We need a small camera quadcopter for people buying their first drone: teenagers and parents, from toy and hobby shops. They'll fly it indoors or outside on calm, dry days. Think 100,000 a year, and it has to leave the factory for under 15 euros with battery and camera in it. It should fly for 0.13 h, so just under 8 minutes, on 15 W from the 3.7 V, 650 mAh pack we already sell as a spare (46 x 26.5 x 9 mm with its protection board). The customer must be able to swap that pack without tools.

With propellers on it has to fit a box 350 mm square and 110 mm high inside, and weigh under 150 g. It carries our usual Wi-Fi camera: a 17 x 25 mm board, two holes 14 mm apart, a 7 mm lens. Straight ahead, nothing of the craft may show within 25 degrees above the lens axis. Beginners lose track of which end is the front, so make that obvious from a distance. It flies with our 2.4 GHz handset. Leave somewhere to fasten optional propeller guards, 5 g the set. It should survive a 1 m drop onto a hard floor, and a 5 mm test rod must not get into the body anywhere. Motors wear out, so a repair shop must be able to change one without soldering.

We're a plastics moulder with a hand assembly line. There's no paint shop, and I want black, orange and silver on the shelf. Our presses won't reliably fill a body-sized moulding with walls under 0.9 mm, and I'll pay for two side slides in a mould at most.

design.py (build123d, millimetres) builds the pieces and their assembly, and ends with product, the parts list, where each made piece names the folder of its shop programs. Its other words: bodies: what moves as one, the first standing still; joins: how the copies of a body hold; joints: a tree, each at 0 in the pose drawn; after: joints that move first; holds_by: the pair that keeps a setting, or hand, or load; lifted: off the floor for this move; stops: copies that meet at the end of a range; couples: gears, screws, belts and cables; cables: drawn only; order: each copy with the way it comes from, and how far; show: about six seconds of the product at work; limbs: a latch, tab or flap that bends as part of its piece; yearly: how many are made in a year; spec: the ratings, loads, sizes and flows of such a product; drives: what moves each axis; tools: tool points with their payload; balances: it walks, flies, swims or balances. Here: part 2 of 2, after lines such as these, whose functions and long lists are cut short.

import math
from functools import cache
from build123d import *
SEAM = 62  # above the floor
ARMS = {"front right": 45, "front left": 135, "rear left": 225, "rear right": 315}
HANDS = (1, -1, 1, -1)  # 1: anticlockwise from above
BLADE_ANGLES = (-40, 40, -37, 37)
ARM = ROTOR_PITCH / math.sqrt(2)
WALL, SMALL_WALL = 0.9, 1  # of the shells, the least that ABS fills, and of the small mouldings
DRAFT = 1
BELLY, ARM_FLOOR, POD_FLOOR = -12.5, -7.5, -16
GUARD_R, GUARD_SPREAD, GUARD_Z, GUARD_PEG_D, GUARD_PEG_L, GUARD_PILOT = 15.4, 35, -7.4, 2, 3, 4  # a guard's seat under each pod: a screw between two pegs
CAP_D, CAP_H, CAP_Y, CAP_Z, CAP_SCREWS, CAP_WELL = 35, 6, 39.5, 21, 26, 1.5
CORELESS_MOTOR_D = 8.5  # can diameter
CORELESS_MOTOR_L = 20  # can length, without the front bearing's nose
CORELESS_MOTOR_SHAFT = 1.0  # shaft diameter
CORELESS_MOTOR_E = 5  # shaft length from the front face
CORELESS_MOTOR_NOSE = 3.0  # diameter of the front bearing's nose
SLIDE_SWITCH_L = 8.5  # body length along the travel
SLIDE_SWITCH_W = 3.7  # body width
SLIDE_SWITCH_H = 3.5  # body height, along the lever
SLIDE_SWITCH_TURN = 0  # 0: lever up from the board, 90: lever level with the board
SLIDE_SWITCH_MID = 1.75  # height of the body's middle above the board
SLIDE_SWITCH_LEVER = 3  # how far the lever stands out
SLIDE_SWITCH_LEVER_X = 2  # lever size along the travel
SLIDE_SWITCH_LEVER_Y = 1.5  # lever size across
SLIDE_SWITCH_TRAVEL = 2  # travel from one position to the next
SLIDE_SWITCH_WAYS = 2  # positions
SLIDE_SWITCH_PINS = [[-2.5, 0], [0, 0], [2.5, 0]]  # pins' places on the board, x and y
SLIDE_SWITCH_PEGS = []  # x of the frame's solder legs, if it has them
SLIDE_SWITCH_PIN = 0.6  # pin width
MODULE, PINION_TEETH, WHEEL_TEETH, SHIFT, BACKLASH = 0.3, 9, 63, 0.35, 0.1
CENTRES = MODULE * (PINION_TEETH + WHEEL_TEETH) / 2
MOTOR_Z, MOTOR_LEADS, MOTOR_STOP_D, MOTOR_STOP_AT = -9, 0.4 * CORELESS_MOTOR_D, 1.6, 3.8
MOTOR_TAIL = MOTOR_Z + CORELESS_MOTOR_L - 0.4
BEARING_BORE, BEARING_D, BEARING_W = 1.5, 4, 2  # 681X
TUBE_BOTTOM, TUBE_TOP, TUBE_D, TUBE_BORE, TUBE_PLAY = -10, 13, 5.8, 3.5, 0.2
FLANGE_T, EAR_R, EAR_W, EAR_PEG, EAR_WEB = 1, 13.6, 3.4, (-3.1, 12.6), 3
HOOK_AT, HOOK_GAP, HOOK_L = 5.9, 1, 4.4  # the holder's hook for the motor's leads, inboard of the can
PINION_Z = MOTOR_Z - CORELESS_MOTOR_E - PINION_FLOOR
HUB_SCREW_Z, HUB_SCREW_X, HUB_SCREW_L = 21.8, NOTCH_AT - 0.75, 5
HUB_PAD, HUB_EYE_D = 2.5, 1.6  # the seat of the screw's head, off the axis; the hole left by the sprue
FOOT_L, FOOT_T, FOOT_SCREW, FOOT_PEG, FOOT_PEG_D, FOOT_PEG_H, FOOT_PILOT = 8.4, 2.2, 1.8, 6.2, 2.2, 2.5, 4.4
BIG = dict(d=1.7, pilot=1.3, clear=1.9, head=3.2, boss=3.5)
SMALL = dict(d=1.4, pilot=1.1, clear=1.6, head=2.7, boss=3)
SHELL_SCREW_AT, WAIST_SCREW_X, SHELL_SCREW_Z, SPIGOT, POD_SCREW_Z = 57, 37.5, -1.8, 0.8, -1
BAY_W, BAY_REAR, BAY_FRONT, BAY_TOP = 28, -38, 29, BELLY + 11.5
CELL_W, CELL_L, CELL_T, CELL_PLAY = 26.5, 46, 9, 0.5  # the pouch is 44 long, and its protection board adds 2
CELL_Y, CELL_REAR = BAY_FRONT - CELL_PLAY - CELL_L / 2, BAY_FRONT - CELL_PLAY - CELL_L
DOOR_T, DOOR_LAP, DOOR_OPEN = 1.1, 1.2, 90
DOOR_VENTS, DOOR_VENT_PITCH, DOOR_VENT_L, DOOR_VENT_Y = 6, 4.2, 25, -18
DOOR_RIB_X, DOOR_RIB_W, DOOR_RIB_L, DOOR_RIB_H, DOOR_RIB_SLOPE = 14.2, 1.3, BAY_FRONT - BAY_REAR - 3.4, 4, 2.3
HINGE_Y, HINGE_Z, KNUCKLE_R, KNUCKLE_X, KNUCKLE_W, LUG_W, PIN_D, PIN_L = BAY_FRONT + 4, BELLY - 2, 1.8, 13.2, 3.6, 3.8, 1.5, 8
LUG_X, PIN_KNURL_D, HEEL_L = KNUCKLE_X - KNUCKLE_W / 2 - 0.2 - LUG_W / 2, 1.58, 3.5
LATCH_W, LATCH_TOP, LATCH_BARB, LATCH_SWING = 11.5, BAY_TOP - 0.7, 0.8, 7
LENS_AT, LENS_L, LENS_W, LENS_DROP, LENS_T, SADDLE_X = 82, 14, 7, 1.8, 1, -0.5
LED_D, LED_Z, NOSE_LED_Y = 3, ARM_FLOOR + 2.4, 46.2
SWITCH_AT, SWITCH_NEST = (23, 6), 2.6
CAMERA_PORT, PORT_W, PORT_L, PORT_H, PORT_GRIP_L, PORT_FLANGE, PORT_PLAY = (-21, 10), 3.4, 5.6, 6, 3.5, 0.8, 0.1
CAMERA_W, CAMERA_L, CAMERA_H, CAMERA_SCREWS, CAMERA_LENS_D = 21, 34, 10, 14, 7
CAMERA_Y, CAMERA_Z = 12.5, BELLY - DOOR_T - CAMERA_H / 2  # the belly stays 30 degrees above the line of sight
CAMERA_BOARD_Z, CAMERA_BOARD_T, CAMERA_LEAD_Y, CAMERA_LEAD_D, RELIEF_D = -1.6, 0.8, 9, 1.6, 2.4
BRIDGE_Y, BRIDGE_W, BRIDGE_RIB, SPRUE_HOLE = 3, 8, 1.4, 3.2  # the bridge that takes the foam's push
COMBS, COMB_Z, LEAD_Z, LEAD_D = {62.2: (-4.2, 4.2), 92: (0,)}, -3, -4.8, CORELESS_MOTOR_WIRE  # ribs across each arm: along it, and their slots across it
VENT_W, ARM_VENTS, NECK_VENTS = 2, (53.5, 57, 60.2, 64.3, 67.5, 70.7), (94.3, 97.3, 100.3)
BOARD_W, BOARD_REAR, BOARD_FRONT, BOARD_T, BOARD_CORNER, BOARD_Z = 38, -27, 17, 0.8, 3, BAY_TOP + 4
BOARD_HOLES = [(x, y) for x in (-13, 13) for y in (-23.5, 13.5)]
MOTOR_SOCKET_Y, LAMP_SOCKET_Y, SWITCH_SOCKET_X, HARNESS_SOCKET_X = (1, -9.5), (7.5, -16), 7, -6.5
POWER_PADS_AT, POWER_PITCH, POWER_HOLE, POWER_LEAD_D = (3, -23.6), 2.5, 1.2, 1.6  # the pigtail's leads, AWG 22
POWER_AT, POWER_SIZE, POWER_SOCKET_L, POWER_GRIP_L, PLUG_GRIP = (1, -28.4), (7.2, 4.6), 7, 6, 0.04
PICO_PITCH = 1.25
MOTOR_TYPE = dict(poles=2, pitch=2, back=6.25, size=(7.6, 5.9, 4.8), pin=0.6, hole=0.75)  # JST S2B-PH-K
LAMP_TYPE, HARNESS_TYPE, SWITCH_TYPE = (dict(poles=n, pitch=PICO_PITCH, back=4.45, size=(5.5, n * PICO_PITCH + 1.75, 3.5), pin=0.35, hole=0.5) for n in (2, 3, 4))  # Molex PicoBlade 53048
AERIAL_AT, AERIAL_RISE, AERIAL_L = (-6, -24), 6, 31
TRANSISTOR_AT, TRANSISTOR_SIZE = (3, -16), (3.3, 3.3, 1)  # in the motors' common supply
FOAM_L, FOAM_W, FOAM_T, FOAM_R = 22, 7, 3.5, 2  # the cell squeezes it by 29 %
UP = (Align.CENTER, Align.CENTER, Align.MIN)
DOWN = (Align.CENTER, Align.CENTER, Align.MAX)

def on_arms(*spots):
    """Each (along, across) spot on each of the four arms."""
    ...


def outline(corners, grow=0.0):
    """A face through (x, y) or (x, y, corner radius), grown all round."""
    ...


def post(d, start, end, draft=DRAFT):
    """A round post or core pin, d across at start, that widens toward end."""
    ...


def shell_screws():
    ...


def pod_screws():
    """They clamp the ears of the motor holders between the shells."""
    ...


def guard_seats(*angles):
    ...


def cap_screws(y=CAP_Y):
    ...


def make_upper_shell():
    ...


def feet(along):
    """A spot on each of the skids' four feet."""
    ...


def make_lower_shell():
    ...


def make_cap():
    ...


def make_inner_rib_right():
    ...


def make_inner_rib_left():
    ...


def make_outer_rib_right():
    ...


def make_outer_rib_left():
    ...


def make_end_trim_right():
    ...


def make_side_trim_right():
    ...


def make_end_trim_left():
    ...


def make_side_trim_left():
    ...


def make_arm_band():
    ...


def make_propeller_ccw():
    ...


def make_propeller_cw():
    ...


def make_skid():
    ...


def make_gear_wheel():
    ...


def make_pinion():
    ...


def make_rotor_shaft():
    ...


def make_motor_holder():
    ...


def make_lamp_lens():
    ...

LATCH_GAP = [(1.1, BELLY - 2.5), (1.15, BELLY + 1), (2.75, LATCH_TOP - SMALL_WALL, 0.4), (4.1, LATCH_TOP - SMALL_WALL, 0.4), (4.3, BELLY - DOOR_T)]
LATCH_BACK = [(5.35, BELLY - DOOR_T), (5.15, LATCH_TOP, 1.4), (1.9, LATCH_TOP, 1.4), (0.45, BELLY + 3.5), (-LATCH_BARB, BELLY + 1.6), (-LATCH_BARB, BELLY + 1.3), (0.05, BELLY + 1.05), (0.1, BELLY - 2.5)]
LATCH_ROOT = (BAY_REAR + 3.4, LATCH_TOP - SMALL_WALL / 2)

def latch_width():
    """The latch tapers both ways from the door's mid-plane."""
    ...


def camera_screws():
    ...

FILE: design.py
@cache
def make_battery_door():
    heel, under = BELLY - HINGE_Z, BELLY - DOOR_T
    with BuildPart() as latch:
        with BuildSketch(Plane.YZ):
            with Locations((BAY_REAR, 0)):
                add(outline(LATCH_GAP + LATCH_BACK))
        extrude(amount=LATCH_W, both=True)
        add(latch_width(), mode=Mode.INTERSECT)
    with BuildPart() as ribs:  # they lead the load from the latch to the knuckles
        with BuildSketch(Plane.XY.offset(under)):
            with Locations((DOOR_RIB_X, BAY_FRONT + DOOR_LAP), (-DOOR_RIB_X, BAY_FRONT + DOOR_LAP)):
                Rectangle(DOOR_RIB_W, DOOR_RIB_L, align=(Align.CENTER, Align.MAX))
            with Locations((0, BAY_FRONT + DOOR_LAP - DOOR_RIB_L)):
                Rectangle(2 * DOOR_RIB_X, DOOR_RIB_W, align=(Align.CENTER, Align.MIN))
        extrude(amount=-DOOR_RIB_H, taper=DRAFT)
        split(bisect_by=Plane((0, BAY_FRONT, under - DOOR_RIB_H)).rotated((-DOOR_RIB_SLOPE, 0, 0)))
    with BuildPart() as door:
        with BuildSketch(Plane.XY.offset(under)):
            with Locations((0, (BAY_FRONT + BAY_REAR) / 2)):
                RectangleRounded(BAY_W + 2 * DOOR_LAP, BAY_FRONT - BAY_REAR + 2 * DOOR_LAP, 2.5)
            with Locations((0, BAY_REAR + LATCH_GAP[-1][0] + 0.1)):
                Rectangle(LATCH_W + 2.4, 8, align=(Align.CENTER, Align.MAX), mode=Mode.SUBTRACT)
            with Locations(*[(x, DOOR_VENT_Y) for x in row(DOOR_VENTS, DOOR_VENT_PITCH)]):
                SlotOverall(DOOR_VENT_L, VENT_W, rotation=90, mode=Mode.SUBTRACT)
        extrude(amount=DOOR_T)
        add([latch.part, ribs.part])
        for side in (1, -1):  # knuckles; their heels stop the open door on the belly
            with BuildSketch(Plane.YZ.offset(side * KNUCKLE_X)):
                add(outline([(BAY_FRONT - 2, HINGE_Z + KNUCKLE_R), (HINGE_Y + heel, HINGE_Z + KNUCKLE_R, KNUCKLE_R), (HINGE_Y + heel, HINGE_Z - HEEL_L, 0.3), (HINGE_Y - 2, HINGE_Z - HEEL_L, 1.5), (BAY_FRONT - 2, under)]))
                with Locations((HINGE_Y, HINGE_Z)):
                    Circle(PIN_D / 2 + 0.1, mode=Mode.SUBTRACT)
            extrude(amount=KNUCKLE_W / 2, both=True)
        with Locations(*[(x, CAMERA_Y + y) for x, y in camera_screws()]):
            add(post(SMALL["boss"], CAMERA_Z + CAMERA_BOARD_Z, under))
            add(post(SMALL["pilot"], CAMERA_Z + CAMERA_BOARD_Z, under - 2.4, 0), mode=Mode.SUBTRACT)
    return door.part


def camera_body(side, grow):
    with BuildPart() as body:
        with BuildSketch():
            RectangleRounded(CAMERA_W + 2 * grow, CAMERA_L + 2 * grow, 5 + grow)
        extrude(amount=side * (CAMERA_H / 2 + grow), taper=3)
        fillet(body.faces().sort_by(Axis.Z)[-1 if side > 0 else 0].edges(), (1.6 if side > 0 else 3) + grow)
    return body.part


def camera_notches():
    """Ways for the lens and the lead, half in each half of the case."""
    return [Plane.XZ.offset(-CAMERA_L / 2) * post(CAMERA_LENS_D + 0.2, -2, 2, 0), Plane.YZ.offset(-CAMERA_W / 2) * Pos(CAMERA_LEAD_Y, 0) * post(RELIEF_D + 0.2, -2, 2, 0)]


def camera_half(side):
    with BuildPart() as half:
        add(camera_body(side, 0))
        add(camera_body(side, -SMALL_WALL), mode=Mode.SUBTRACT)
        add(camera_notches(), mode=Mode.SUBTRACT)
    return half.part


@cache
def make_camera_lid():
    with BuildPart() as lid:
        add(camera_half(1))
        with Locations(*camera_screws()):
            Hole(SMALL["boss"] / 2 + 0.22)
        with BuildSketch():  # the door closes these windows
            RectangleRounded(CAMERA_W - 6, CAMERA_SCREWS - 6, 2)
            with GridLocations(1, CAMERA_SCREWS + 10.6, 1, 2):
                RectangleRounded(CAMERA_W - 6, 4.4, 2)
        extrude(amount=CAMERA_H, mode=Mode.SUBTRACT)
    return lid.part


CAMERA_SCREW_Z = CAMERA_BOARD_Z - CAMERA_BOARD_T - SMALL_WALL


def camera_pockets():
    return [Pos(*spot) * post(SMALL["head"] + 0.3, CAMERA_SCREW_Z, -CAMERA_H / 2) for spot in camera_screws()]


@cache
def make_camera_case():
    with BuildPart() as case:
        add(camera_half(-1))
        with Locations(*camera_screws()):
            add(post(SMALL["head"] + 0.3 + 2 * SMALL_WALL, CAMERA_SCREW_Z + SMALL_WALL, SMALL_WALL - CAMERA_H / 2))
            Hole(SMALL["clear"] / 2)
        add(camera_pockets(), mode=Mode.SUBTRACT)
        with BuildSketch():
            with GridLocations(1, 3, 1, 3):
                SlotOverall(12, 1.4)
        extrude(amount=-CAMERA_H, mode=Mode.SUBTRACT)
    return case.part


@cache
def make_foam_pad():
    with BuildPart() as pad:
        with BuildSketch():
            RectangleRounded(FOAM_L, FOAM_W, FOAM_R)
        extrude(amount=FOAM_T)
    return pad.part


def row(poles, pitch):
    return [(k - (poles - 1) / 2) * pitch for k in range(poles)]


def side_sockets(ys):
    """One for each arm, on the board's edge, its mouth along its own +x."""
    return [Location((side * BOARD_W / 2, ys[end], BOARD_Z + BOARD_T), (0, 0, 90 - 90 * side)) for side, end in ((1, 0), (-1, 0), (-1, 1), (1, 1))]


def front_socket(x):
    return [Location((x, BOARD_FRONT, BOARD_Z + BOARD_T), (0, 0, 90))]


SOCKETS = {
    "Motor": (MOTOR_TYPE, side_sockets(MOTOR_SOCKET_Y)), "Lamp": (LAMP_TYPE, side_sockets(LAMP_SOCKET_Y) + front_socket(0)),
    "Switch": (SWITCH_TYPE, front_socket(SWITCH_SOCKET_X)), "Harness": (HARNESS_TYPE, front_socket(HARNESS_SOCKET_X)),
}


def pin_places(kind, place):
    return [tuple((place * Pos(-kind["back"], y)).position)[:2] for y in row(kind["poles"], kind["pitch"])]


@cache
def make_flight_board():
    with BuildPart() as board:
        with BuildSketch():
            with Locations((0, (BOARD_FRONT + BOARD_REAR) / 2)):
                RectangleRounded(BOARD_W, BOARD_FRONT - BOARD_REAR, BOARD_CORNER)
            for d, spots in (
                (SMALL["clear"], BOARD_HOLES),
                *[(kind["hole"], pin_places(kind, place)) for kind, places in SOCKETS.values() for place in places],
                (POWER_HOLE, [(POWER_PADS_AT[0] + x, POWER_PADS_AT[1]) for x in row(2, POWER_PITCH)]),
                (0.7, [AERIAL_AT]),
            ):
                with Locations(*spots):
                    Circle(d / 2, mode=Mode.SUBTRACT)
        extrude(amount=BOARD_T)
    return board.part


# ---- Bought parts. Screws are drawn without their threads, plugs and sockets without their contacts
def make_tapping_screw(screw, length):
    d, head, point = screw["d"], screw["head"], 0.8
    with BuildPart() as part:
        with BuildSketch(Plane.XZ):
            add(outline([(0, -length), (d / 2 - 0.5 * point * d, -length), (d / 2, point * d - length), (d / 2, 0), (head / 2, 0), (head / 2, 0.8 * d, 0.45 * d), (0, 0.8 * d)]))
        revolve(axis=Axis.Z)
        with BuildSketch(Plane.XY.offset(0.8 * d)):
            with PolarLocations(0, 2, angular_range=180):
                Rectangle(0.55 * head, 0.13 * head)
        extrude(amount=-0.45 * d, mode=Mode.SUBTRACT)
    return part.part


def make_ring(bore, d):  # of a ball bearing, without its balls and shields
    with BuildPart() as ring:
        Cylinder(d / 2, BEARING_W, align=UP)
        Hole(bore / 2)
    return ring.part


def make_coreless_motor_can():
    with BuildPart() as can:
        with Locations((0, 0, -CORELESS_MOTOR_L / 2)):
            Cylinder(CORELESS_MOTOR_D / 2, CORELESS_MOTOR_L)
        fillet(can.edges().group_by(Axis.Z)[-1], 0.4)  # drawn can: rounded at the front, rolled over the plastic cap at the rear
        with Locations((0, 0, 0.2)):
            Cylinder(CORELESS_MOTOR_NOSE / 2, 0.6)
        with Locations((0, 0, -CORELESS_MOTOR_L)):
            Cylinder(CORELESS_MOTOR_D / 2 - 0.5, 0.8, mode=Mode.SUBTRACT)  # the rear cap lies 0.4 inside the rim
        with PolarLocations(CORELESS_MOTOR_D * 0.3, 3, 90):
            Hole(0.35, 0.6)  # vent dimples
        with Locations((0, 0, 0.5)):
            Hole(CORELESS_MOTOR_SHAFT / 2 + 0.03, CORELESS_MOTOR_L - 1.5)
    return can.part


def make_coreless_motor_shaft():
    with BuildPart() as shaft:
        with Locations((0, 0, CORELESS_MOTOR_E)):
            Cylinder(CORELESS_MOTOR_SHAFT / 2, CORELESS_MOTOR_E + CORELESS_MOTOR_L - 3, align=(Align.CENTER, Align.CENTER, Align.MAX))
        chamfer(shaft.edges().group_by(Axis.Z)[-1], 0.1)
    return shaft.part


def make_lamp():
    with BuildPart() as lamp:
        Cylinder(LED_D / 2, 5.2, align=UP)
        fillet(lamp.edges().sort_by(Axis.Z)[-1], 1.45)
        Cylinder(1.9, 1, align=UP)
        with GridLocations(1, 2.5, 1, 2):
            Box(0.5, 0.5, 4, align=DOWN)
    return lamp.part


def make_hinge_pin():
    with BuildPart() as pin:
        Cylinder(PIN_D / 2, PIN_L, align=UP)
        chamfer(pin.edges().filter_by(GeomType.CIRCLE), 0.2)
        with BuildSketch(Plane.XY.offset(PIN_L - LUG_W - 0.2)):  # straight knurl
            with PolarLocations(PIN_KNURL_D / 2 - 0.12, 12):
                RegularPolygon(0.12, 4)
        extrude(amount=LUG_W - 0.4)
    return pin.part


def make_slide_switch_body():
    run = SLIDE_SWITCH_TRAVEL * (SLIDE_SWITCH_WAYS - 1)
    with BuildPart() as body:
        with Locations(Location((0, 0, SLIDE_SWITCH_MID), (SLIDE_SWITCH_TURN, 0, 0))):
            Box(SLIDE_SWITCH_L - 0.4, SLIDE_SWITCH_W - 0.4, SLIDE_SWITCH_H)  # base
            with Locations((0, 0, 0.4)):
                Box(SLIDE_SWITCH_L, SLIDE_SWITCH_W, SLIDE_SWITCH_H - 0.8)  # steel frame folded round it
            with Locations((0, 0, SLIDE_SWITCH_H / 2)):
                Box(SLIDE_SWITCH_LEVER_X + run + 0.2, SLIDE_SWITCH_LEVER_Y + 0.2, 2, mode=Mode.SUBTRACT)
        with Locations(*[(x, y, -1.2) for x, y in SLIDE_SWITCH_PINS]):
            Box(SLIDE_SWITCH_PIN, 0.4, 4)
        for x in SLIDE_SWITCH_PEGS:
            with Locations((x, 0, -1)):
                Box(0.3, 1.1, 4)
    return body.part


def make_slide_switch_lever():
    with BuildPart() as lever:
        with Locations(Location((-SLIDE_SWITCH_TRAVEL * (SLIDE_SWITCH_WAYS - 1) / 2, 0, SLIDE_SWITCH_MID), (SLIDE_SWITCH_TURN, 0, 0))):
            with Locations((0, 0, SLIDE_SWITCH_H / 2 - 0.95)):
                Box(SLIDE_SWITCH_LEVER_X, SLIDE_SWITCH_LEVER_Y, SLIDE_SWITCH_LEVER + 0.95, align=(Align.CENTER, Align.CENTER, Align.MIN))
    return lever.part


def make_edge_socket(kind):
    """A side-entry socket with its mouth at x = 0; the slot in its roof keys the plug."""
    (depth, width, height), pitch = kind["size"], kind["pitch"]
    with BuildPart() as socket:
        Box(depth, width, height, align=(Align.MAX, Align.CENTER, Align.MIN))
        with Locations((0, 0, height / 2)):
            Box(1.3 * depth, width - 1.2, height - 1.2, mode=Mode.SUBTRACT)
        with Locations((0, 0, height)):
            Box(depth, pitch, 1.4, mode=Mode.SUBTRACT)
        with Locations(*pin_places(kind, Pos())):
            Cylinder(kind["pin"] / 2, BOARD_T + 1.2, align=DOWN)
    return socket.part


def make_edge_plug(kind):
    (depth, width, height), pitch = kind["size"], kind["pitch"]
    with BuildPart() as plug:
        with Locations((0, 0, height / 2)):
            Box(0.65 * depth, width - 1.2 + PLUG_GRIP, height - 1.2 + PLUG_GRIP, align=(Align.MAX, Align.CENTER, Align.CENTER))
            Box(2, width - 0.2, height - 0.6, align=(Align.MIN, Align.CENTER, Align.CENTER))
        with Locations((0, 0, height - 0.6)):
            Box(0.45 * depth, pitch - 0.2, 0.5, align=(Align.MAX, Align.CENTER, Align.MIN))
    return plug.part


def keyed(width, length):
    """A plug's section, with two corners cut so that it goes in one way only."""
    with BuildSketch() as section:
        Rectangle(width, length)
        chamfer(section.vertices().group_by(Axis.X if width < length else Axis.Y)[0], 0.6)
    return section.sketch


def make_lead_socket(width, length, height):
    with BuildPart() as socket:
        Box(width, length, height, align=UP)
        extrude(keyed(width - 1.2, length - 1.2), amount=height - 2, mode=Mode.SUBTRACT)
    return socket.part


def make_camera_socket():
    """Its flange takes the plug's push."""
    with BuildPart() as socket:
        Box(PORT_W + 2 * PORT_FLANGE, PORT_L + 2 * PORT_FLANGE, PORT_FLANGE, align=UP)
        Box(PORT_W, PORT_L, PORT_FLANGE, align=UP, mode=Mode.SUBTRACT)
        add(make_lead_socket(PORT_W, PORT_L, PORT_H))
        with Locations(*[(0, y, PORT_H) for y in row(3, PICO_PITCH)]):
            Cylinder(0.2, 2, align=UP)
    return socket.part


def make_lead_plug(width, length, height, grip):
    with BuildPart() as plug:
        extrude(keyed(width - 1.2 + PLUG_GRIP, length - 1.2 + PLUG_GRIP), amount=height - 2)
        Box(width - 0.2, length - 0.2, grip, align=DOWN)
    return plug.part


def make_battery():
    with BuildPart() as cell:
        Box(CELL_W, CELL_L, CELL_T, align=UP)
        fillet(cell.edges().filter_by(Axis.Y), 2)
    return cell.part


def make_camera_module():
    with BuildPart() as module:
        with BuildSketch(Plane.XY.offset(CAMERA_BOARD_Z)):
            with Locations((0, -1.5)):
                RectangleRounded(CAMERA_W - 4, CAMERA_L - 9, 2)
            with Locations(*camera_screws()):
                Circle(SMALL["clear"] / 2, mode=Mode.SUBTRACT)
        extrude(amount=-CAMERA_BOARD_T)
        with Locations((1.5, 0, CAMERA_BOARD_Z)):
            Box(12, 10, 2, align=UP)
        with Locations((4 - CAMERA_W / 2, CAMERA_LEAD_Y, CAMERA_BOARD_Z)):  # terminal of its lead
            Box(2, 4, 2.6, align=UP)
        with Locations(Plane.YZ.offset(-CAMERA_W / 2) * Pos(CAMERA_LEAD_Y, 0)):  # moulded relief, its collar inside the case
            add([post(RELIEF_D, -1, 3.2, 0), post(RELIEF_D + 1.2, SMALL_WALL + 0.3, SMALL_WALL + 0.9, 0)])
        with Locations((0, CAMERA_L / 2 - 5.5)):
            Box(8, 3, 7.4)
        with BuildSketch(Plane.XZ.offset(-CAMERA_L / 2 - 1)):
            Circle(CAMERA_LENS_D / 2)
        extrude(amount=6)
        with Locations((0, CAMERA_L / 2 + 1)):
            Cone(2.6, 1.2, 1, rotation=(90, 0, 0), align=UP, mode=Mode.SUBTRACT)
    return module.part


def make_aerial():
    with BuildPart() as wire:
        with BuildLine(Plane.YZ):
            FilletPolyline((0, -BOARD_T - 0.5), (0, AERIAL_RISE), (AERIAL_L - AERIAL_RISE, AERIAL_RISE), radius=2.5)
        with BuildSketch(Plane.XY.offset(-BOARD_T - 0.5)):
            Circle(0.3)
        sweep()
    return wire.part


def make_supply_transistor():
    with BuildPart() as transistor:
        Box(*TRANSISTOR_SIZE, align=UP)
    return transistor.part


# ---- Places
AIRFRAME = Pos(0, 0, SEAM)
FLIP, ALONG_X = Rot(180, 0, 0), Rot(0, 90, 0)
ARM_PLACES = [AIRFRAME * place for place in on_arms((0, 0))]
PODS = [place * Pos(ARM, 0) for place in ARM_PLACES]
MOTORS = [pod * Pos(-CENTRES, 0, MOTOR_Z) * FLIP for pod in PODS]
ROTORS = [Location(pod.position, (0, 0, angle)) for pod, angle in zip(PODS, BLADE_ANGLES)]
HUB_SCREWS = [rotor * Pos(HUB_SCREW_X, hand * HUB_PAD, HUB_SCREW_Z) * Rot(-90 * hand, 0, 0) for rotor, hand in zip(ROTORS, HANDS)]
BEARINGS = [pod * Pos(0, 0, z) for pod in PODS for z in (TUBE_BOTTOM, TUBE_TOP - BEARING_W)]
LAMPS = [place * Pos(LENS_AT + SADDLE_X - 1.7, 0, LED_Z) * ALONG_X for place in ARM_PLACES]
NOSE_LAMP = AIRFRAME * Pos(0, NOSE_LED_Y) * Rot(0, 0, 90) * ALONG_X
CAP = AIRFRAME * Pos(0, CAP_Y, CAP_Z)
CAMERA = AIRFRAME * Pos(0, CAMERA_Y, CAMERA_Z)
SWITCH = AIRFRAME * Pos(*SWITCH_AT, BELLY + WALL + SLIDE_SWITCH_H) * Rot(0, 0, 90) * FLIP
PORT = AIRFRAME * Pos(*CAMERA_PORT, BELLY - PORT_FLANGE)
POWER = AIRFRAME * Plane((*POWER_AT, BELLY + POWER_SIZE[1] / 2), x_dir=(0, 1, 0), z_dir=(-1, 0, 0)).location  # mated in the open, then laid in the well

if __name__ == "__main__":
    ccw, cw, skid, lamp = make_propeller_ccw(), make_propeller_cw(), make_skid(), make_lamp()
    skid_screw, long_screw, small_screw = (make_tapping_screw(SMALL, length) for length in (6, 5, 4))
    cap_screw, hub_screw = make_tapping_screw(BIG, 8), make_tapping_screw(SMALL, HUB_SCREW_L)
    can, motor_shaft, pin = make_coreless_motor_can(), make_coreless_motor_shaft(), make_hinge_pin()
    outer_ring, inner_ring = make_ring(2.8, BEARING_D), make_ring(BEARING_BORE, 2.7)
    motor_socket, motor_plug, lamp_socket, lamp_plug = (make(kind) for kind in (MOTOR_TYPE, LAMP_TYPE) for make in (make_edge_socket, make_edge_plug))
    assembly = Compound(children=[
        AIRFRAME * make_lower_shell(),  # Lower shell-1
        AIRFRAME * make_upper_shell(),  # Upper shell-1
        CAP * make_cap(),  # Cap-1
        AIRFRAME * make_inner_rib_right(),  # Inner rib right-1
        AIRFRAME * make_inner_rib_left(),  # Inner rib left-1
        AIRFRAME * make_outer_rib_right(),  # Outer rib right-1
        AIRFRAME * make_outer_rib_left(),  # Outer rib left-1
        *[place * make_end_trim_right() for place in ARM_PLACES[::2]],  # End trim right
        *[place * make_side_trim_right() for place in ARM_PLACES[::2]],  # Side trim right
        *[place * make_end_trim_left() for place in ARM_PLACES[1::2]],  # End trim left
        *[place * make_side_trim_left() for place in ARM_PLACES[1::2]],  # Side trim left
        *[place * make_arm_band() for place in ARM_PLACES],  # Arm band
        ROTORS[0] * ccw,  # Front propeller CCW-1
        ROTORS[1] * cw,  # Front propeller CW-1
        ROTORS[2] * ccw,  # Rear propeller CCW-1
        ROTORS[3] * cw,  # Rear propeller CW-1
        *[Rot(0, 0, turn) * skid for turn in (0, 180)],  # Skid
        *[pod * make_motor_holder() for pod in PODS],  # Motor holder
        *[place * outer_ring for place in BEARINGS],  # Bearing outer ring
        *[place * inner_ring for place in BEARINGS],  # Bearing inner ring
        *[place * make_rotor_shaft() for place in ROTORS],  # Rotor shaft
        *[pod * make_gear_wheel() for pod in PODS],  # Gear wheel
        *[place * can for place in MOTORS],  # Motor can
        *[place * motor_shaft for place in MOTORS],  # Motor shaft
        *[pod * Pos(-CENTRES, 0, PINION_Z) * make_pinion() for pod in PODS],  # Pinion
        *[place * Pos(LENS_AT, 0) * make_lamp_lens() for place in ARM_PLACES],  # Lamp lens
        *[place * lamp for place in (*LAMPS[:2], NOSE_LAMP)],  # White lamp
        *[place * lamp for place in LAMPS[2:]],  # Green lamp
        AIRFRAME * Pos(0, 0, BOARD_Z) * make_flight_board(),  # Flight board-1
        AIRFRAME * Pos(*AERIAL_AT, BOARD_Z + BOARD_T) * make_aerial(),  # Aerial-1
        AIRFRAME * Pos(*TRANSISTOR_AT, BOARD_Z + BOARD_T) * make_supply_transistor(),  # Supply transistor-1
        *[AIRFRAME * place * motor_socket for place in SOCKETS["Motor"][1]],  # Motor socket
        *[AIRFRAME * place * motor_plug for place in SOCKETS["Motor"][1]],  # Motor plug
        *[AIRFRAME * place * lamp_socket for place in SOCKETS["Lamp"][1]],  # Lamp socket
        *[AIRFRAME * place * lamp_plug for place in SOCKETS["Lamp"][1]],  # Lamp plug
        AIRFRAME * SOCKETS["Switch"][1][0] * make_edge_socket(SWITCH_TYPE),  # Switch socket-1
        AIRFRAME * SOCKETS["Switch"][1][0] * make_edge_plug(SWITCH_TYPE),  # Switch plug-1
        AIRFRAME * SOCKETS["Harness"][1][0] * make_edge_socket(HARNESS_TYPE),  # Harness socket-1
        AIRFRAME * SOCKETS["Harness"][1][0] * make_edge_plug(HARNESS_TYPE),  # Harness plug-1
        POWER * make_lead_socket(*POWER_SIZE, POWER_SOCKET_L),  # Battery socket-1
        POWER * make_lead_plug(*POWER_SIZE, POWER_SOCKET_L, POWER_GRIP_L),  # Battery plug-1
        PORT * make_camera_socket(),  # Camera socket-1
        PORT * make_lead_plug(PORT_W, PORT_L, PORT_H, PORT_GRIP_L),  # Camera plug-1
        SWITCH * make_slide_switch_body(),  # Switch body-1
        SWITCH * make_slide_switch_lever(),  # Switch lever-1
        AIRFRAME * Pos(0, CELL_Y, BELLY) * make_battery(),  # Battery-1
        AIRFRAME * Pos(0, BRIDGE_Y, BAY_TOP - FOAM_T) * make_foam_pad(),  # Foam pad-1
        AIRFRAME * make_battery_door(),  # Battery door-1
        *[AIRFRAME * Pos(side * (KNUCKLE_X + KNUCKLE_W / 2), HINGE_Y, HINGE_Z) * Rot(0, -90 * side, 0) * pin for side in (1, -1)],  # Hinge pin
        CAMERA * make_camera_lid(),  # Camera lid-1
        CAMERA * make_camera_case(),  # Camera case-1
        CAMERA * make_camera_module(),  # Camera module-1
        *[CAMERA * Pos(*spot, CAMERA_SCREW_Z) * FLIP * long_screw for spot in camera_screws()],  # Camera screw
        *[AIRFRAME * place * Pos(0, 0, SHELL_SCREW_Z) * FLIP * small_screw for place in shell_screws()],  # Shell screw
        *[AIRFRAME * place * Pos(0, 0, POD_SCREW_Z) * FLIP * long_screw for place in pod_screws()],  # Pod screw
        *[AIRFRAME * Pos(*spot, BOARD_Z + BOARD_T) * small_screw for spot in BOARD_HOLES],  # Board screw
        *[AIRFRAME * Pos(*spot, BELLY - FOOT_T) * FLIP * skid_screw for spot in feet(FOOT_SCREW)],  # Skid screw
        *[CAP * Pos(*spot, CAP_H - CAP_WELL) * cap_screw for spot in cap_screws(0)],  # Cap screw
        *[place * hub_screw for place in HUB_SCREWS],  # Hub screw
    ])


# ---- Wiring
ABOVE, BELOW, AHEAD, ASTERN, RIGHT, LEFT = (0, 0, 1), (0, 0, -1), (0, 1, 0), (0, -1, 0), (1, 0, 0), (-1, 0, 0)
MOTOR_BEND_R, SWITCH_BEND_R, CAMERA_BEND_R, POWER_BEND_R = 2.6, 2.8, 6.5, 5


def wire(d, finish, points, first, last, bodies=("frame", "frame")):
    """A lead through points; first and last are its directions at the points of its two ends (None: as it falls)."""
    ways = [None, *[(c - b).normalized() + (b - a).normalized() for a, b, c in zip(points, points[1:], points[2:])], None]
    given = [*first, *[None] * (len(points) - len(first) - len(last)), *last]
    ways = [way if fixed is None else fixed for way, fixed in zip(ways, given)]
    on = [bodies[2 * k >= len(points) - 1] for k in range(len(points))]
    return {"d": d, "finish": finish + " plastic", "through": [[body, list(point), list(Vector(way).normalized())] for body, point, way in zip(on, points, ways)]}


def spots(place, *points):
    return [(place * Pos(*point)).position for point in points]


def poles(name, k=0):
    """Where the leads leave a plug on the board."""
    kind, places = SOCKETS[name]
    return spots(AIRFRAME * places[k], *[(2, y, kind["size"][2] / 2) for y in row(kind["poles"], kind["pitch"])])


def arm_wires(k):
    """The motor's pair passes the arm's screw on the side toward the waist, and the lamp's on the other; the combs hold both below the seam."""
    arm, motor, bend, (first, last) = ARM_PLACES[k], ARM - CENTRES, MOTOR_BEND_R, COMBS
    out, along, slot, leads = SOCKETS["Motor"][1][k].x_axis.direction, arm.x_axis.direction, HANDS[k] * COMBS[first][1], []
    for pole, side, colour in zip(poles("Motor", k), (-1, 1), ("black", "white") if HANDS[k] > 0 else ("blue", "red")):  # pole 1 is the switched minus, pole 2 the motors' common plus
        pair, tail, hook = side * LEAD_D / 2, side * MOTOR_LEADS / 2, motor - HOOK_AT
        route = spots(arm, (42, pair - 1.8 * slot, 1), (first - 4, pair - slot, LEAD_Z), (first, pair - slot, LEAD_Z), (first + 4, pair - slot, LEAD_Z), (LENS_AT - 4, pair - 0.8 * slot, -2.4))
        route += spots(arm, (last - 2, pair, LEAD_Z + 0.4), (last + 1, pair, LEAD_Z + 0.4), (hook - 3, pair, LEAD_Z + 0.4), (hook, pair, LEAD_Z + 3.4), (hook, pair, FLANGE_T + 0.5))
        route += spots(arm, (motor - 2 * bend, tail, MOTOR_TAIL), (motor - bend, tail, MOTOR_TAIL + bend), (motor, tail, MOTOR_TAIL))
        leads.append(wire(LEAD_D, colour, [pole, *route], [out, None, along, along, along], [along, along, along, ABOVE, ABOVE, ABOVE, along, BELOW]))
    for pole, side, colour in zip(poles("Lamp", k), (-1, 1), ("yellow", "red")):
        pair = side * LEAD_D / 2
        route = spots(arm, (40, pair, 2), (first - 9, pair + slot, -3.5), (first - 1, pair + slot, LEAD_Z), (first + 1, pair + slot, LEAD_Z)) + spots(LAMPS[k], (0, side * 1.25, -4))
        leads.append(wire(LEAD_D, colour, [pole, *route], [out], [along, along, along]))
    return leads


def power_wires():
    """The cell's leads loop over to its plug; the board's pigtail lies in a loop behind the board, and reaches well out of the bay."""
    leads, bend, (x, y), (pad_x, pad_y) = [], POWER_BEND_R, POWER_AT, POWER_PADS_AT
    z, top, grip, tail = BELLY + POWER_SIZE[1] / 2, BOARD_Z + BOARD_T, x + POWER_GRIP_L, x - POWER_SOCKET_L
    for off, colour in zip(row(2, POWER_PITCH), ("black", "red")):
        route = spots(AIRFRAME, (off - 6, CELL_REAR, BELLY + CELL_T / 2 + 1), (grip - 2, y + off, z + 2 * bend), (grip, y + off, z + 2 * bend), (grip + bend, y + off, z + bend), (grip, y + off, z))
        leads.append(wire(POWER_LEAD_D, colour, route, [ASTERN], [RIGHT, RIGHT, BELOW, LEFT]))
        route = spots(AIRFRAME, (tail, y + off, z), (tail - bend - 0.5, y + off, z + bend + 0.5), (tail - 3, y + off - 4, top - 2 - off / 2), (pad_x - off - 6, pad_y - 2 * bend + off, top + 2.5 - off / 2))
        route += spots(AIRFRAME, (pad_x - off - 1.5, pad_y - bend, top + bend), (pad_x - off, pad_y, top))
        leads.append(wire(POWER_LEAD_D, colour, route, [LEFT, ABOVE], [BELOW]))
    return leads


def body_wires():
    leads, (cx, cy) = [], CAMERA_PORT
    for k, (x, _) in enumerate(SLIDE_SWITCH_PINS[:0:-1]):  # switch: its front pin and its middle one
        bend = SWITCH_BEND_R + k
        route = [poles("Switch")[k], *spots(AIRFRAME, (15, 24 + k, 3), (SWITCH_AT[0], 18 + k, k)), *spots(SWITCH, (x + bend, 0, -3.2 - bend), (x, 0, -3.2))]
        leads.append(wire(0.6, "red", route, [AHEAD], [ASTERN, BELOW]))
    for pole, side, colour in zip(poles("Lamp", 4), (-1, 1), ("yellow", "red")):  # nose lamp
        leads.append(wire(LEAD_D, colour, [pole, *spots(NOSE_LAMP, (0, side * 1.25, -4))], [AHEAD], [AHEAD]))
    for k, (y, colour) in enumerate(zip(row(3, PICO_PITCH), ("red", "black", "yellow"))):  # camera socket
        route = [poles("Harness")[k], *spots(AIRFRAME, (-14, 26 - k, 3), (cx - 0.5, 19 - k, 2 - k)), *spots(PORT, (0, y, PORT_H + 2))]
        leads.append(wire(0.6, colour, route, [AHEAD], [BELOW]))
    bend, flank, port_y = CAMERA_BEND_R, -CAMERA_W / 2 - 1, cy - CAMERA_Y  # the camera's lead hangs in a loop
    route = spots(CAMERA, (flank, CAMERA_LEAD_Y, 0), (flank - bend, CAMERA_LEAD_Y, -bend), ((flank - bend + cx) / 2, (CAMERA_LEAD_Y + port_y) / 2, -2 * bend), (cx, port_y, -bend))
    return [*leads, wire(CAMERA_LEAD_D, "black", route + spots(PORT, (0, 0, -PORT_GRIP_L)), [LEFT, BELOW], [ABOVE, ABOVE], ("door", "frame"))]


# ---- Product
def made(name, material, finish, folder=None):
    return {name: {"folder": folder or name.lower().replace(" ", "_"), "material": material, "finish": finish}}


def bought(name, what, material, finish, grams, **more):
    return {name: {"bought": what, "material": material, "finish": finish, "grams": grams, **more}}


def copies(name, count):
    return [f"{name}-{k + 1}" for k in range(count)]


def put(names, way, travel):
    return {"put": [names] if isinstance(names, str) else names, "from": list(way), "travel": travel}


def drive_steps(k):
    n = k + 1
    return [
        {"group": f"spindle {n}", "steps": [{"put": [f"Rotor shaft-{n}"]}, put(f"Gear wheel-{n}", ABOVE, 40)]},
        {"group": f"motor {n}", "steps": [{"put": [f"Motor can-{n}", f"Motor shaft-{n}"]}, put(f"Pinion-{n}", BELOW, 8)]},
        {"group": f"drive {n}", "steps": [
            {"put": [f"Motor holder-{n}"]},
            put([f"Bearing outer ring-{2 * n - 1}", f"Bearing inner ring-{2 * n - 1}"], BELOW, 5),
            put([f"Bearing outer ring-{2 * n}", f"Bearing inner ring-{2 * n}"], ABOVE, 5),
            put(f"@spindle {n}", BELOW, 36), put(f"@motor {n}", ABOVE, 30)]},
        put(f"@drive {n}", ABOVE, 25),
    ]


BLACK, ORANGE, WHITE, SILVER = "#151515 plastic", "#ff6426 plastic", "#f4f4f4 plastic", "#b4b6b8 plastic"
PROPELLERS = ["Front propeller CCW-1", "Front propeller CW-1", "Rear propeller CCW-1", "Rear propeller CW-1"]
RIBS = ["Inner rib right", "Inner rib left", "Outer rib right", "Outer rib left"]
TRIMS = ["End trim right", "Side trim right", "End trim left", "Side trim left"]
OVERLAYS = [f"{name}-1" for name in RIBS] + [copy for name in TRIMS for copy in copies(name, 2)] + copies("Arm band", 4)
ARM_LAMPS = [*copies("White lamp", 2), *copies("Green lamp", 2)]
BOARD_PLUGS = [(name, k + 1, place) for name, (_, places) in SOCKETS.items() for k, place in enumerate(places)]
BOARD_SOCKETS = [f"{name} socket-{n}" for name, n, _ in BOARD_PLUGS]
PLUGS = [*[plug[:2] for plug in BOARD_PLUGS], ("Battery", 1), ("Camera", 1)]
MOTOR = "coreless motor 8.5 x 20, shaft 1, 3.7 V, 46000 rpm"  # ordered in pairs: two of each hand
BEARING = "ball bearing 681X, 1.5 x 4 x 2"
SWITCH_NAME = "slide switch SPDT, 8.5 x 3.7, 2 mm travel, lever 3"
RATIO = WHEEL_TEETH / PINION_TEETH


def spin(*turns):
    """The four rotors, each so many turns on from rest, in its own direction."""
    return {f"{arm} rotor": 360 * hand * n for arm, hand, n in zip(ARMS, HANDS, turns)}


product = {
    "name": "Toy camera quadcopter",
    "yearly": 100000,
    "pieces": {
        **made("Lower shell", "ABS", BLACK), **made("Upper shell", "ABS", BLACK), **made("Cap", "ABS", ORANGE),
        **{key: value for name in RIBS for key, value in made(name, "ABS", ORANGE).items()},
        **{key: value for name in (*TRIMS, "Arm band") for key, value in made(name, "ABS", SILVER).items()},
        **made("Front propeller CCW", "PP", ORANGE, "propeller_ccw"), **made("Front propeller CW", "PP", ORANGE, "propeller_cw"),
        **made("Rear propeller CCW", "PP", WHITE, "propeller_ccw"), **made("Rear propeller CW", "PP", WHITE, "propeller_cw"),
        **made("Skid", "PA6", BLACK), **made("Motor holder", "acetal (POM)", BLACK), **made("Rotor shaft", "stainless steel 420", "stainless steel"),
        **made("Gear wheel", "acetal (POM)", WHITE), **made("Pinion", "PA6", WHITE), **made("Lamp lens", "PC", "clear"),
        **made("Flight board", "FR4", "red"), **made("Foam pad", "foam", "dark grey foam"),

        **made("Battery door", "ABS", BLACK), **made("Camera lid", "ABS", BLACK), **made("Camera case", "ABS", BLACK),
        **bought("Motor can", MOTOR, "steel, nickel plated", "nickel", 5.47), **bought("Motor shaft", MOTOR, "stainless steel", "steel", 0.18),
        **bought("Bearing outer ring", BEARING, "bearing steel", "steel", 0.08), **bought("Bearing inner ring", BEARING, "bearing steel", "steel", 0.04),
        **bought("White lamp", "LED 3", "epoxy", "clear", 0.05), **bought("Green lamp", "LED 3", "epoxy", "green plastic", 0.05),
        **bought("Aerial", "wire aerial 2.4 GHz, 31 mm", "tinned copper", "white plastic", 0.04),
        **bought("Supply transistor", "P-channel MOSFET, 20 V, 10 milliohm at 2.5 V, 3.3 x 3.3", "epoxy", "black plastic", 0.03),
        **bought("Motor socket", "socket JST S2B-PH-K, 2-pole, 2 A", "PA66", WHITE, 0.14), **bought("Motor plug", "plug JST PHR-2, 2-pole, 2 A", "PA66", WHITE, 0.08),
        **bought("Lamp socket", "socket PicoBlade 53048, 2-pole, 1 A", "PA66", WHITE, 0.05), **bought("Lamp plug", "plug PicoBlade 51021, 2-pole, 1 A", "PA66", WHITE, 0.03),
        **bought("Harness socket", "socket PicoBlade 53048, 3-pole, 1 A", "PA66", WHITE, 0.07), **bought("Harness plug", "plug PicoBlade 51021, 3-pole, 1 A", "PA66", WHITE, 0.045),
        **bought("Switch socket", "socket PicoBlade 53048, 4-pole, 1 A", "PA66", WHITE, 0.09), **bought("Switch plug", "plug PicoBlade 51021, 4-pole, 1 A", "PA66", WHITE, 0.06),
        **bought("Battery socket", "in-line battery socket, 2-pole, 2.5 mm, keyed, 9 A", "PA66", "red plastic", 0.25), **bought("Battery plug", "in-line battery plug, 2-pole, 2.5 mm, keyed, 9 A", "PA66", "red plastic", 0.3),
        **bought("Camera socket", "panel socket with flange, 3-pole, 1.25 mm, keyed, 1 A", "PA66", WHITE, 0.09), **bought("Camera plug", "wire plug, 3-pole, 1.25 mm, keyed, 1 A", "PA66", WHITE, 0.05),
        **bought("Switch body", SWITCH_NAME, "zinc steel", "zinc steel", 0.24), **bought("Switch lever", SWITCH_NAME, "pom", "black plastic", 0.04),
        **bought("Battery", "lithium polymer cell 902644, 3.7 V, 650 mAh, 25C, 9 x 26.5 x 46 with protection board and thermistor, leads AWG 22", "foil pouch, lithium polymer", "silver foil", 16.5),
        **bought("Camera module", "Wi-Fi camera module, 0.3 megapixel, with lens, 3.7 V 0.25 A", "circuit board", "dark grey plastic", 2.5),
        **bought("Hinge pin", "knurled pin 1.5 x 8", "steel", "zinc steel", 0.11),
        **{name: {"bought": "TAPPING 1.4x5"} for name in ("Pod screw", "Camera screw", "Hub screw")},
        **{name: {"bought": "TAPPING 1.4x4"} for name in ("Shell screw", "Board screw")},
        "Skid screw": {"bought": "TAPPING 1.4x6"}, "Cap screw": {"bought": "TAPPING 1.7x8"},
    },
    "bodies": {
        "frame": ["Lower shell-1", "Upper shell-1"],
        **{f"{arm} rotor": [PROPELLERS[k], f"Rotor shaft-{k + 1}", f"Gear wheel-{k + 1}", f"Hub screw-{k + 1}", f"Bearing inner ring-{2 * k + 1}", f"Bearing inner ring-{2 * k + 2}"] for k, arm in enumerate(ARMS)},
        **{f"{arm} armature": [f"Motor shaft-{k + 1}", f"Pinion-{k + 1}"] for k, arm in enumerate(ARMS)},
        "door": ["Battery door-1", "Camera lid-1", "Camera case-1", "Camera module-1", *copies("Camera screw", 2)],
        "lever": ["Switch lever-1"],
    },
    "joins": [
        *[[copy, "Upper shell-1", "glue"] for copy in OVERLAYS],
        *[[f"{a}-{n}", f"{b}-{n}", "press"] for n in range(1, 5) for a, b in (("Motor can", "Motor holder"), ("Pinion", "Motor shaft"), ("Gear wheel", "Rotor shaft"))],
        *[[f"Bearing outer ring-{k + 1}", f"Motor holder-{k // 2 + 1}", "press"] for k in range(8)],
        *[[f"Bearing inner ring-{k + 1}", f"Rotor shaft-{k // 2 + 1}", "press"] for k in range(8)],  # a push fit by hand, shut in between wheel and propeller
        *[[lens, "Lower shell-1", "glue"] for lens in copies("Lamp lens", 4)],
        *[[lamp, lens, "glue"] for lamp, lens in zip(ARM_LAMPS, copies("Lamp lens", 4))],
        *[[copy, "Lower shell-1", "glue"] for copy in ("White lamp-3", "Switch body-1", "Camera socket-1")],
        ["Foam pad-1", "Lower shell-1", "glue"],  # by its own adhesive back
        *[[copy, "Flight board-1", "solder"] for copy in (*BOARD_SOCKETS, "Aerial-1", "Supply transistor-1")],
        *[[f"{name} plug-{n}", f"{name} socket-{n}", "press"] for name, n in PLUGS],  # held by their contacts' friction, and pulled out by hand
        *[[pin, "Lower shell-1", "press"] for pin in copies("Hinge pin", 2)],
    ],
    "joints": [
        *[{"name": f"{arm} rotor", "type": "hinge", "on": "frame", "moves": f"{arm} rotor", "at": list(pod.position), "axis": [0, 0, 1]} for arm, pod in zip(ARMS, PODS)],
        *[{"name": f"{arm} motor", "type": "hinge", "on": "frame", "moves": f"{arm} armature", "at": list(motor.position), "axis": [0, 0, 1]} for arm, motor in zip(ARMS, MOTORS)],
        {"name": "door", "type": "hinge", "on": "frame", "moves": "door", "at": [0, HINGE_Y, SEAM + HINGE_Z], "axis": [1, 0, 0], "range": [0, DOOR_OPEN],
         "after": {"latch": LATCH_SWING}, "holds_by": ["Battery door-1", "Lower shell-1"], "lifted": True},
        {"name": "switch", "type": "slide", "on": "frame", "moves": "lever", "at": list(SWITCH.position), "axis": [0, 1, 0], "range": [0, SLIDE_SWITCH_TRAVEL], "holds_by": ["Switch lever-1", "Switch body-1"]},
    ],
    "limbs": [{"name": "latch", "of": "Battery door-1", "box": [[-LATCH_W / 2 - 0.5, BAY_REAR - 2, BELLY - 3], [LATCH_W / 2 + 0.5, LATCH_ROOT[0], LATCH_TOP + 0.5]],
               "at": [0, LATCH_ROOT[0], SEAM + LATCH_ROOT[1]], "axis": [1, 0, 0], "range": [0, LATCH_SWING]}],
    "stops": [{"joint": "door", "at": DOOR_OPEN, "between": ["Battery door-1", "Lower shell-1"]}],
    "couples": [{"follows": f"{arm} motor", "drive": f"{arm} rotor", "ratio": -RATIO, "between": [f"Pinion-{k + 1}", f"Gear wheel-{k + 1}"]} for k, arm in enumerate(ARMS)],
    # 0.75 mN m per ampere over 0.15 A idle, 0.58 ohm, through 7:1 at 90 %: 1.3 A at full throttle, with 5,350 rpm and 0.5 N of thrust at each propeller; peak is at the 2 A limit.
    "drives": [{"joint": f"{arm} rotor", "by": [f"Motor can-{k + 1}", f"Motor shaft-{k + 1}"], "rated": 0.0054, "peak": 0.0087, "speed": 32000, "brake": False} for k, arm in enumerate(ARMS)],
    "tools": [{"on": "Lower shell-1", "at": list((AIRFRAME * seat * Pos(0, 0, GUARD_Z)).position), "payload_kg": 0.005 / 4} for seat in guard_seats(0)],  # the guards, 5 g in all, are left off
    "balances": True,
    # Rails. VBAT: cell, 3.7 V, 4 A in hover and 8.4 A with all motors at their limit (16 A allowed), by AWG 22 leads and the battery plug to the board's planes.
    #   VSW: VBAT behind a 0.75 A resettable fuse and the slide switch, 0.35 A, for camera, lamps and regulator. +3V0: regulator, 30 mA, for controller, gyro and radio.
    #   VMOT: VBAT behind the supply transistor, 8 A with all motors at their limit. A small N-channel MOSFET turns it on from VSW; without VSW, a resistor to VBAT holds it off.
    # Motors: each from VMOT by its own plug, through a low-side MOSFET with a flyback diode and a 10 milliohm shunt. A blocked motor would draw 6.3 A: the controller
    #   reads each shunt during its pulses, holds that motor to 2 A by its pulse width, and stops all four when one has stood at the limit for a second.
    #   The red or white lead is plus. Red and blue motors turn clockwise seen on the pinion, and drive the clockwise propellers; white and black ones the others.
    # Lamps: from VSW through a resistor each and one common MOSFET, each by its own plug.
    # Switch: its own plug, of a size that fits no other socket. Camera socket (VSW, ground, trigger): harness plug. The camera's own lead hangs in a loop for the door.
    # Gyro, accelerometer and radio sit on the board. There are no brakes or encoders; with the switch off, VMOT is cut, and resistors hold the gates of all N-channel MOSFETs low.
    "cables": [*[lead for k in range(4) for lead in arm_wires(k)], *power_wires(), *body_wires()],  # the camera's three cores are drawn as one lead
    "order": [
        {"put": ["Lower shell-1"]},
        put(copies("Lamp lens", 4), ABOVE, 15), put([*ARM_LAMPS, "White lamp-3"], ABOVE, 12),
        put(["Switch body-1", "Switch lever-1"], ABOVE, 20),
        put("Camera socket-1", BELOW, 12), put("Foam pad-1", BELOW, 15),
        *[step for k in range(4) for step in drive_steps(k)],
        {"group": "board", "steps": [{"put": ["Flight board-1"]}, put([*BOARD_SOCKETS, "Aerial-1", "Supply transistor-1"], ABOVE, 10)]},
        put("@board", ABOVE, 15), put(copies("Board screw", 4), ABOVE, 12),
        *[put(f"{name} plug-{n}", place.x_axis.direction, 7) for name, n, place in BOARD_PLUGS],
        {"group": "top", "steps": [{"put": ["Upper shell-1"]}, put(OVERLAYS, ABOVE, 15)]},
        put("@top", ABOVE, 30), put([*copies("Shell screw", len(shell_screws())), *copies("Pod screw", 8)], BELOW, 22),
        put("Cap-1", ABOVE, 8), put(copies("Cap screw", 2), ABOVE, 12),
        put(PROPELLERS, ABOVE, 15), *[put(f"Hub screw-{k + 1}", place.z_axis.direction, 18) for k, place in enumerate(HUB_SCREWS)],
        {"group": "power plugs", "steps": [{"put": ["Battery socket-1"]}, put("Battery plug-1", RIGHT, 7)]},
        put("Battery-1", BELOW, 15), put("@power plugs", BELOW, 10),
        put("Battery door-1", BELOW, 18), put("Hinge pin-1", RIGHT, 12), put("Hinge pin-2", LEFT, 12),
        put("Camera lid-1", BELOW, 12), put("Camera module-1", BELOW, 10), put("Camera case-1", BELOW, 10), put(copies("Camera screw", 2), BELOW, 12), put("Camera plug-1", BELOW, 8),
        put(copies("Skid", 2), BELOW, 8), put(copies("Skid screw", 4), BELOW, 10),
    ],
    "show": [
        {"move": {"switch": SLIDE_SWITCH_TRAVEL}, "seconds": 0.4}, {"light": True, "seconds": 0.4},
        {"move": spin(1, 1, 1, 1), "seconds": 1.2, "steady": True},  # spool up
        {"move": spin(5, 5, 5, 5), "seconds": 1.6, "steady": True},  # climb
        {"move": spin(7, 7, 9, 9), "seconds": 1.2, "steady": True},  # pitch forward
        {"move": spin(11, 9, 13, 11), "seconds": 1.2, "steady": True},  # yaw
    ],
    "spec": {"grams": 112, "volts": 3.7, "watts": 15, "run_hours": 0.13},
}
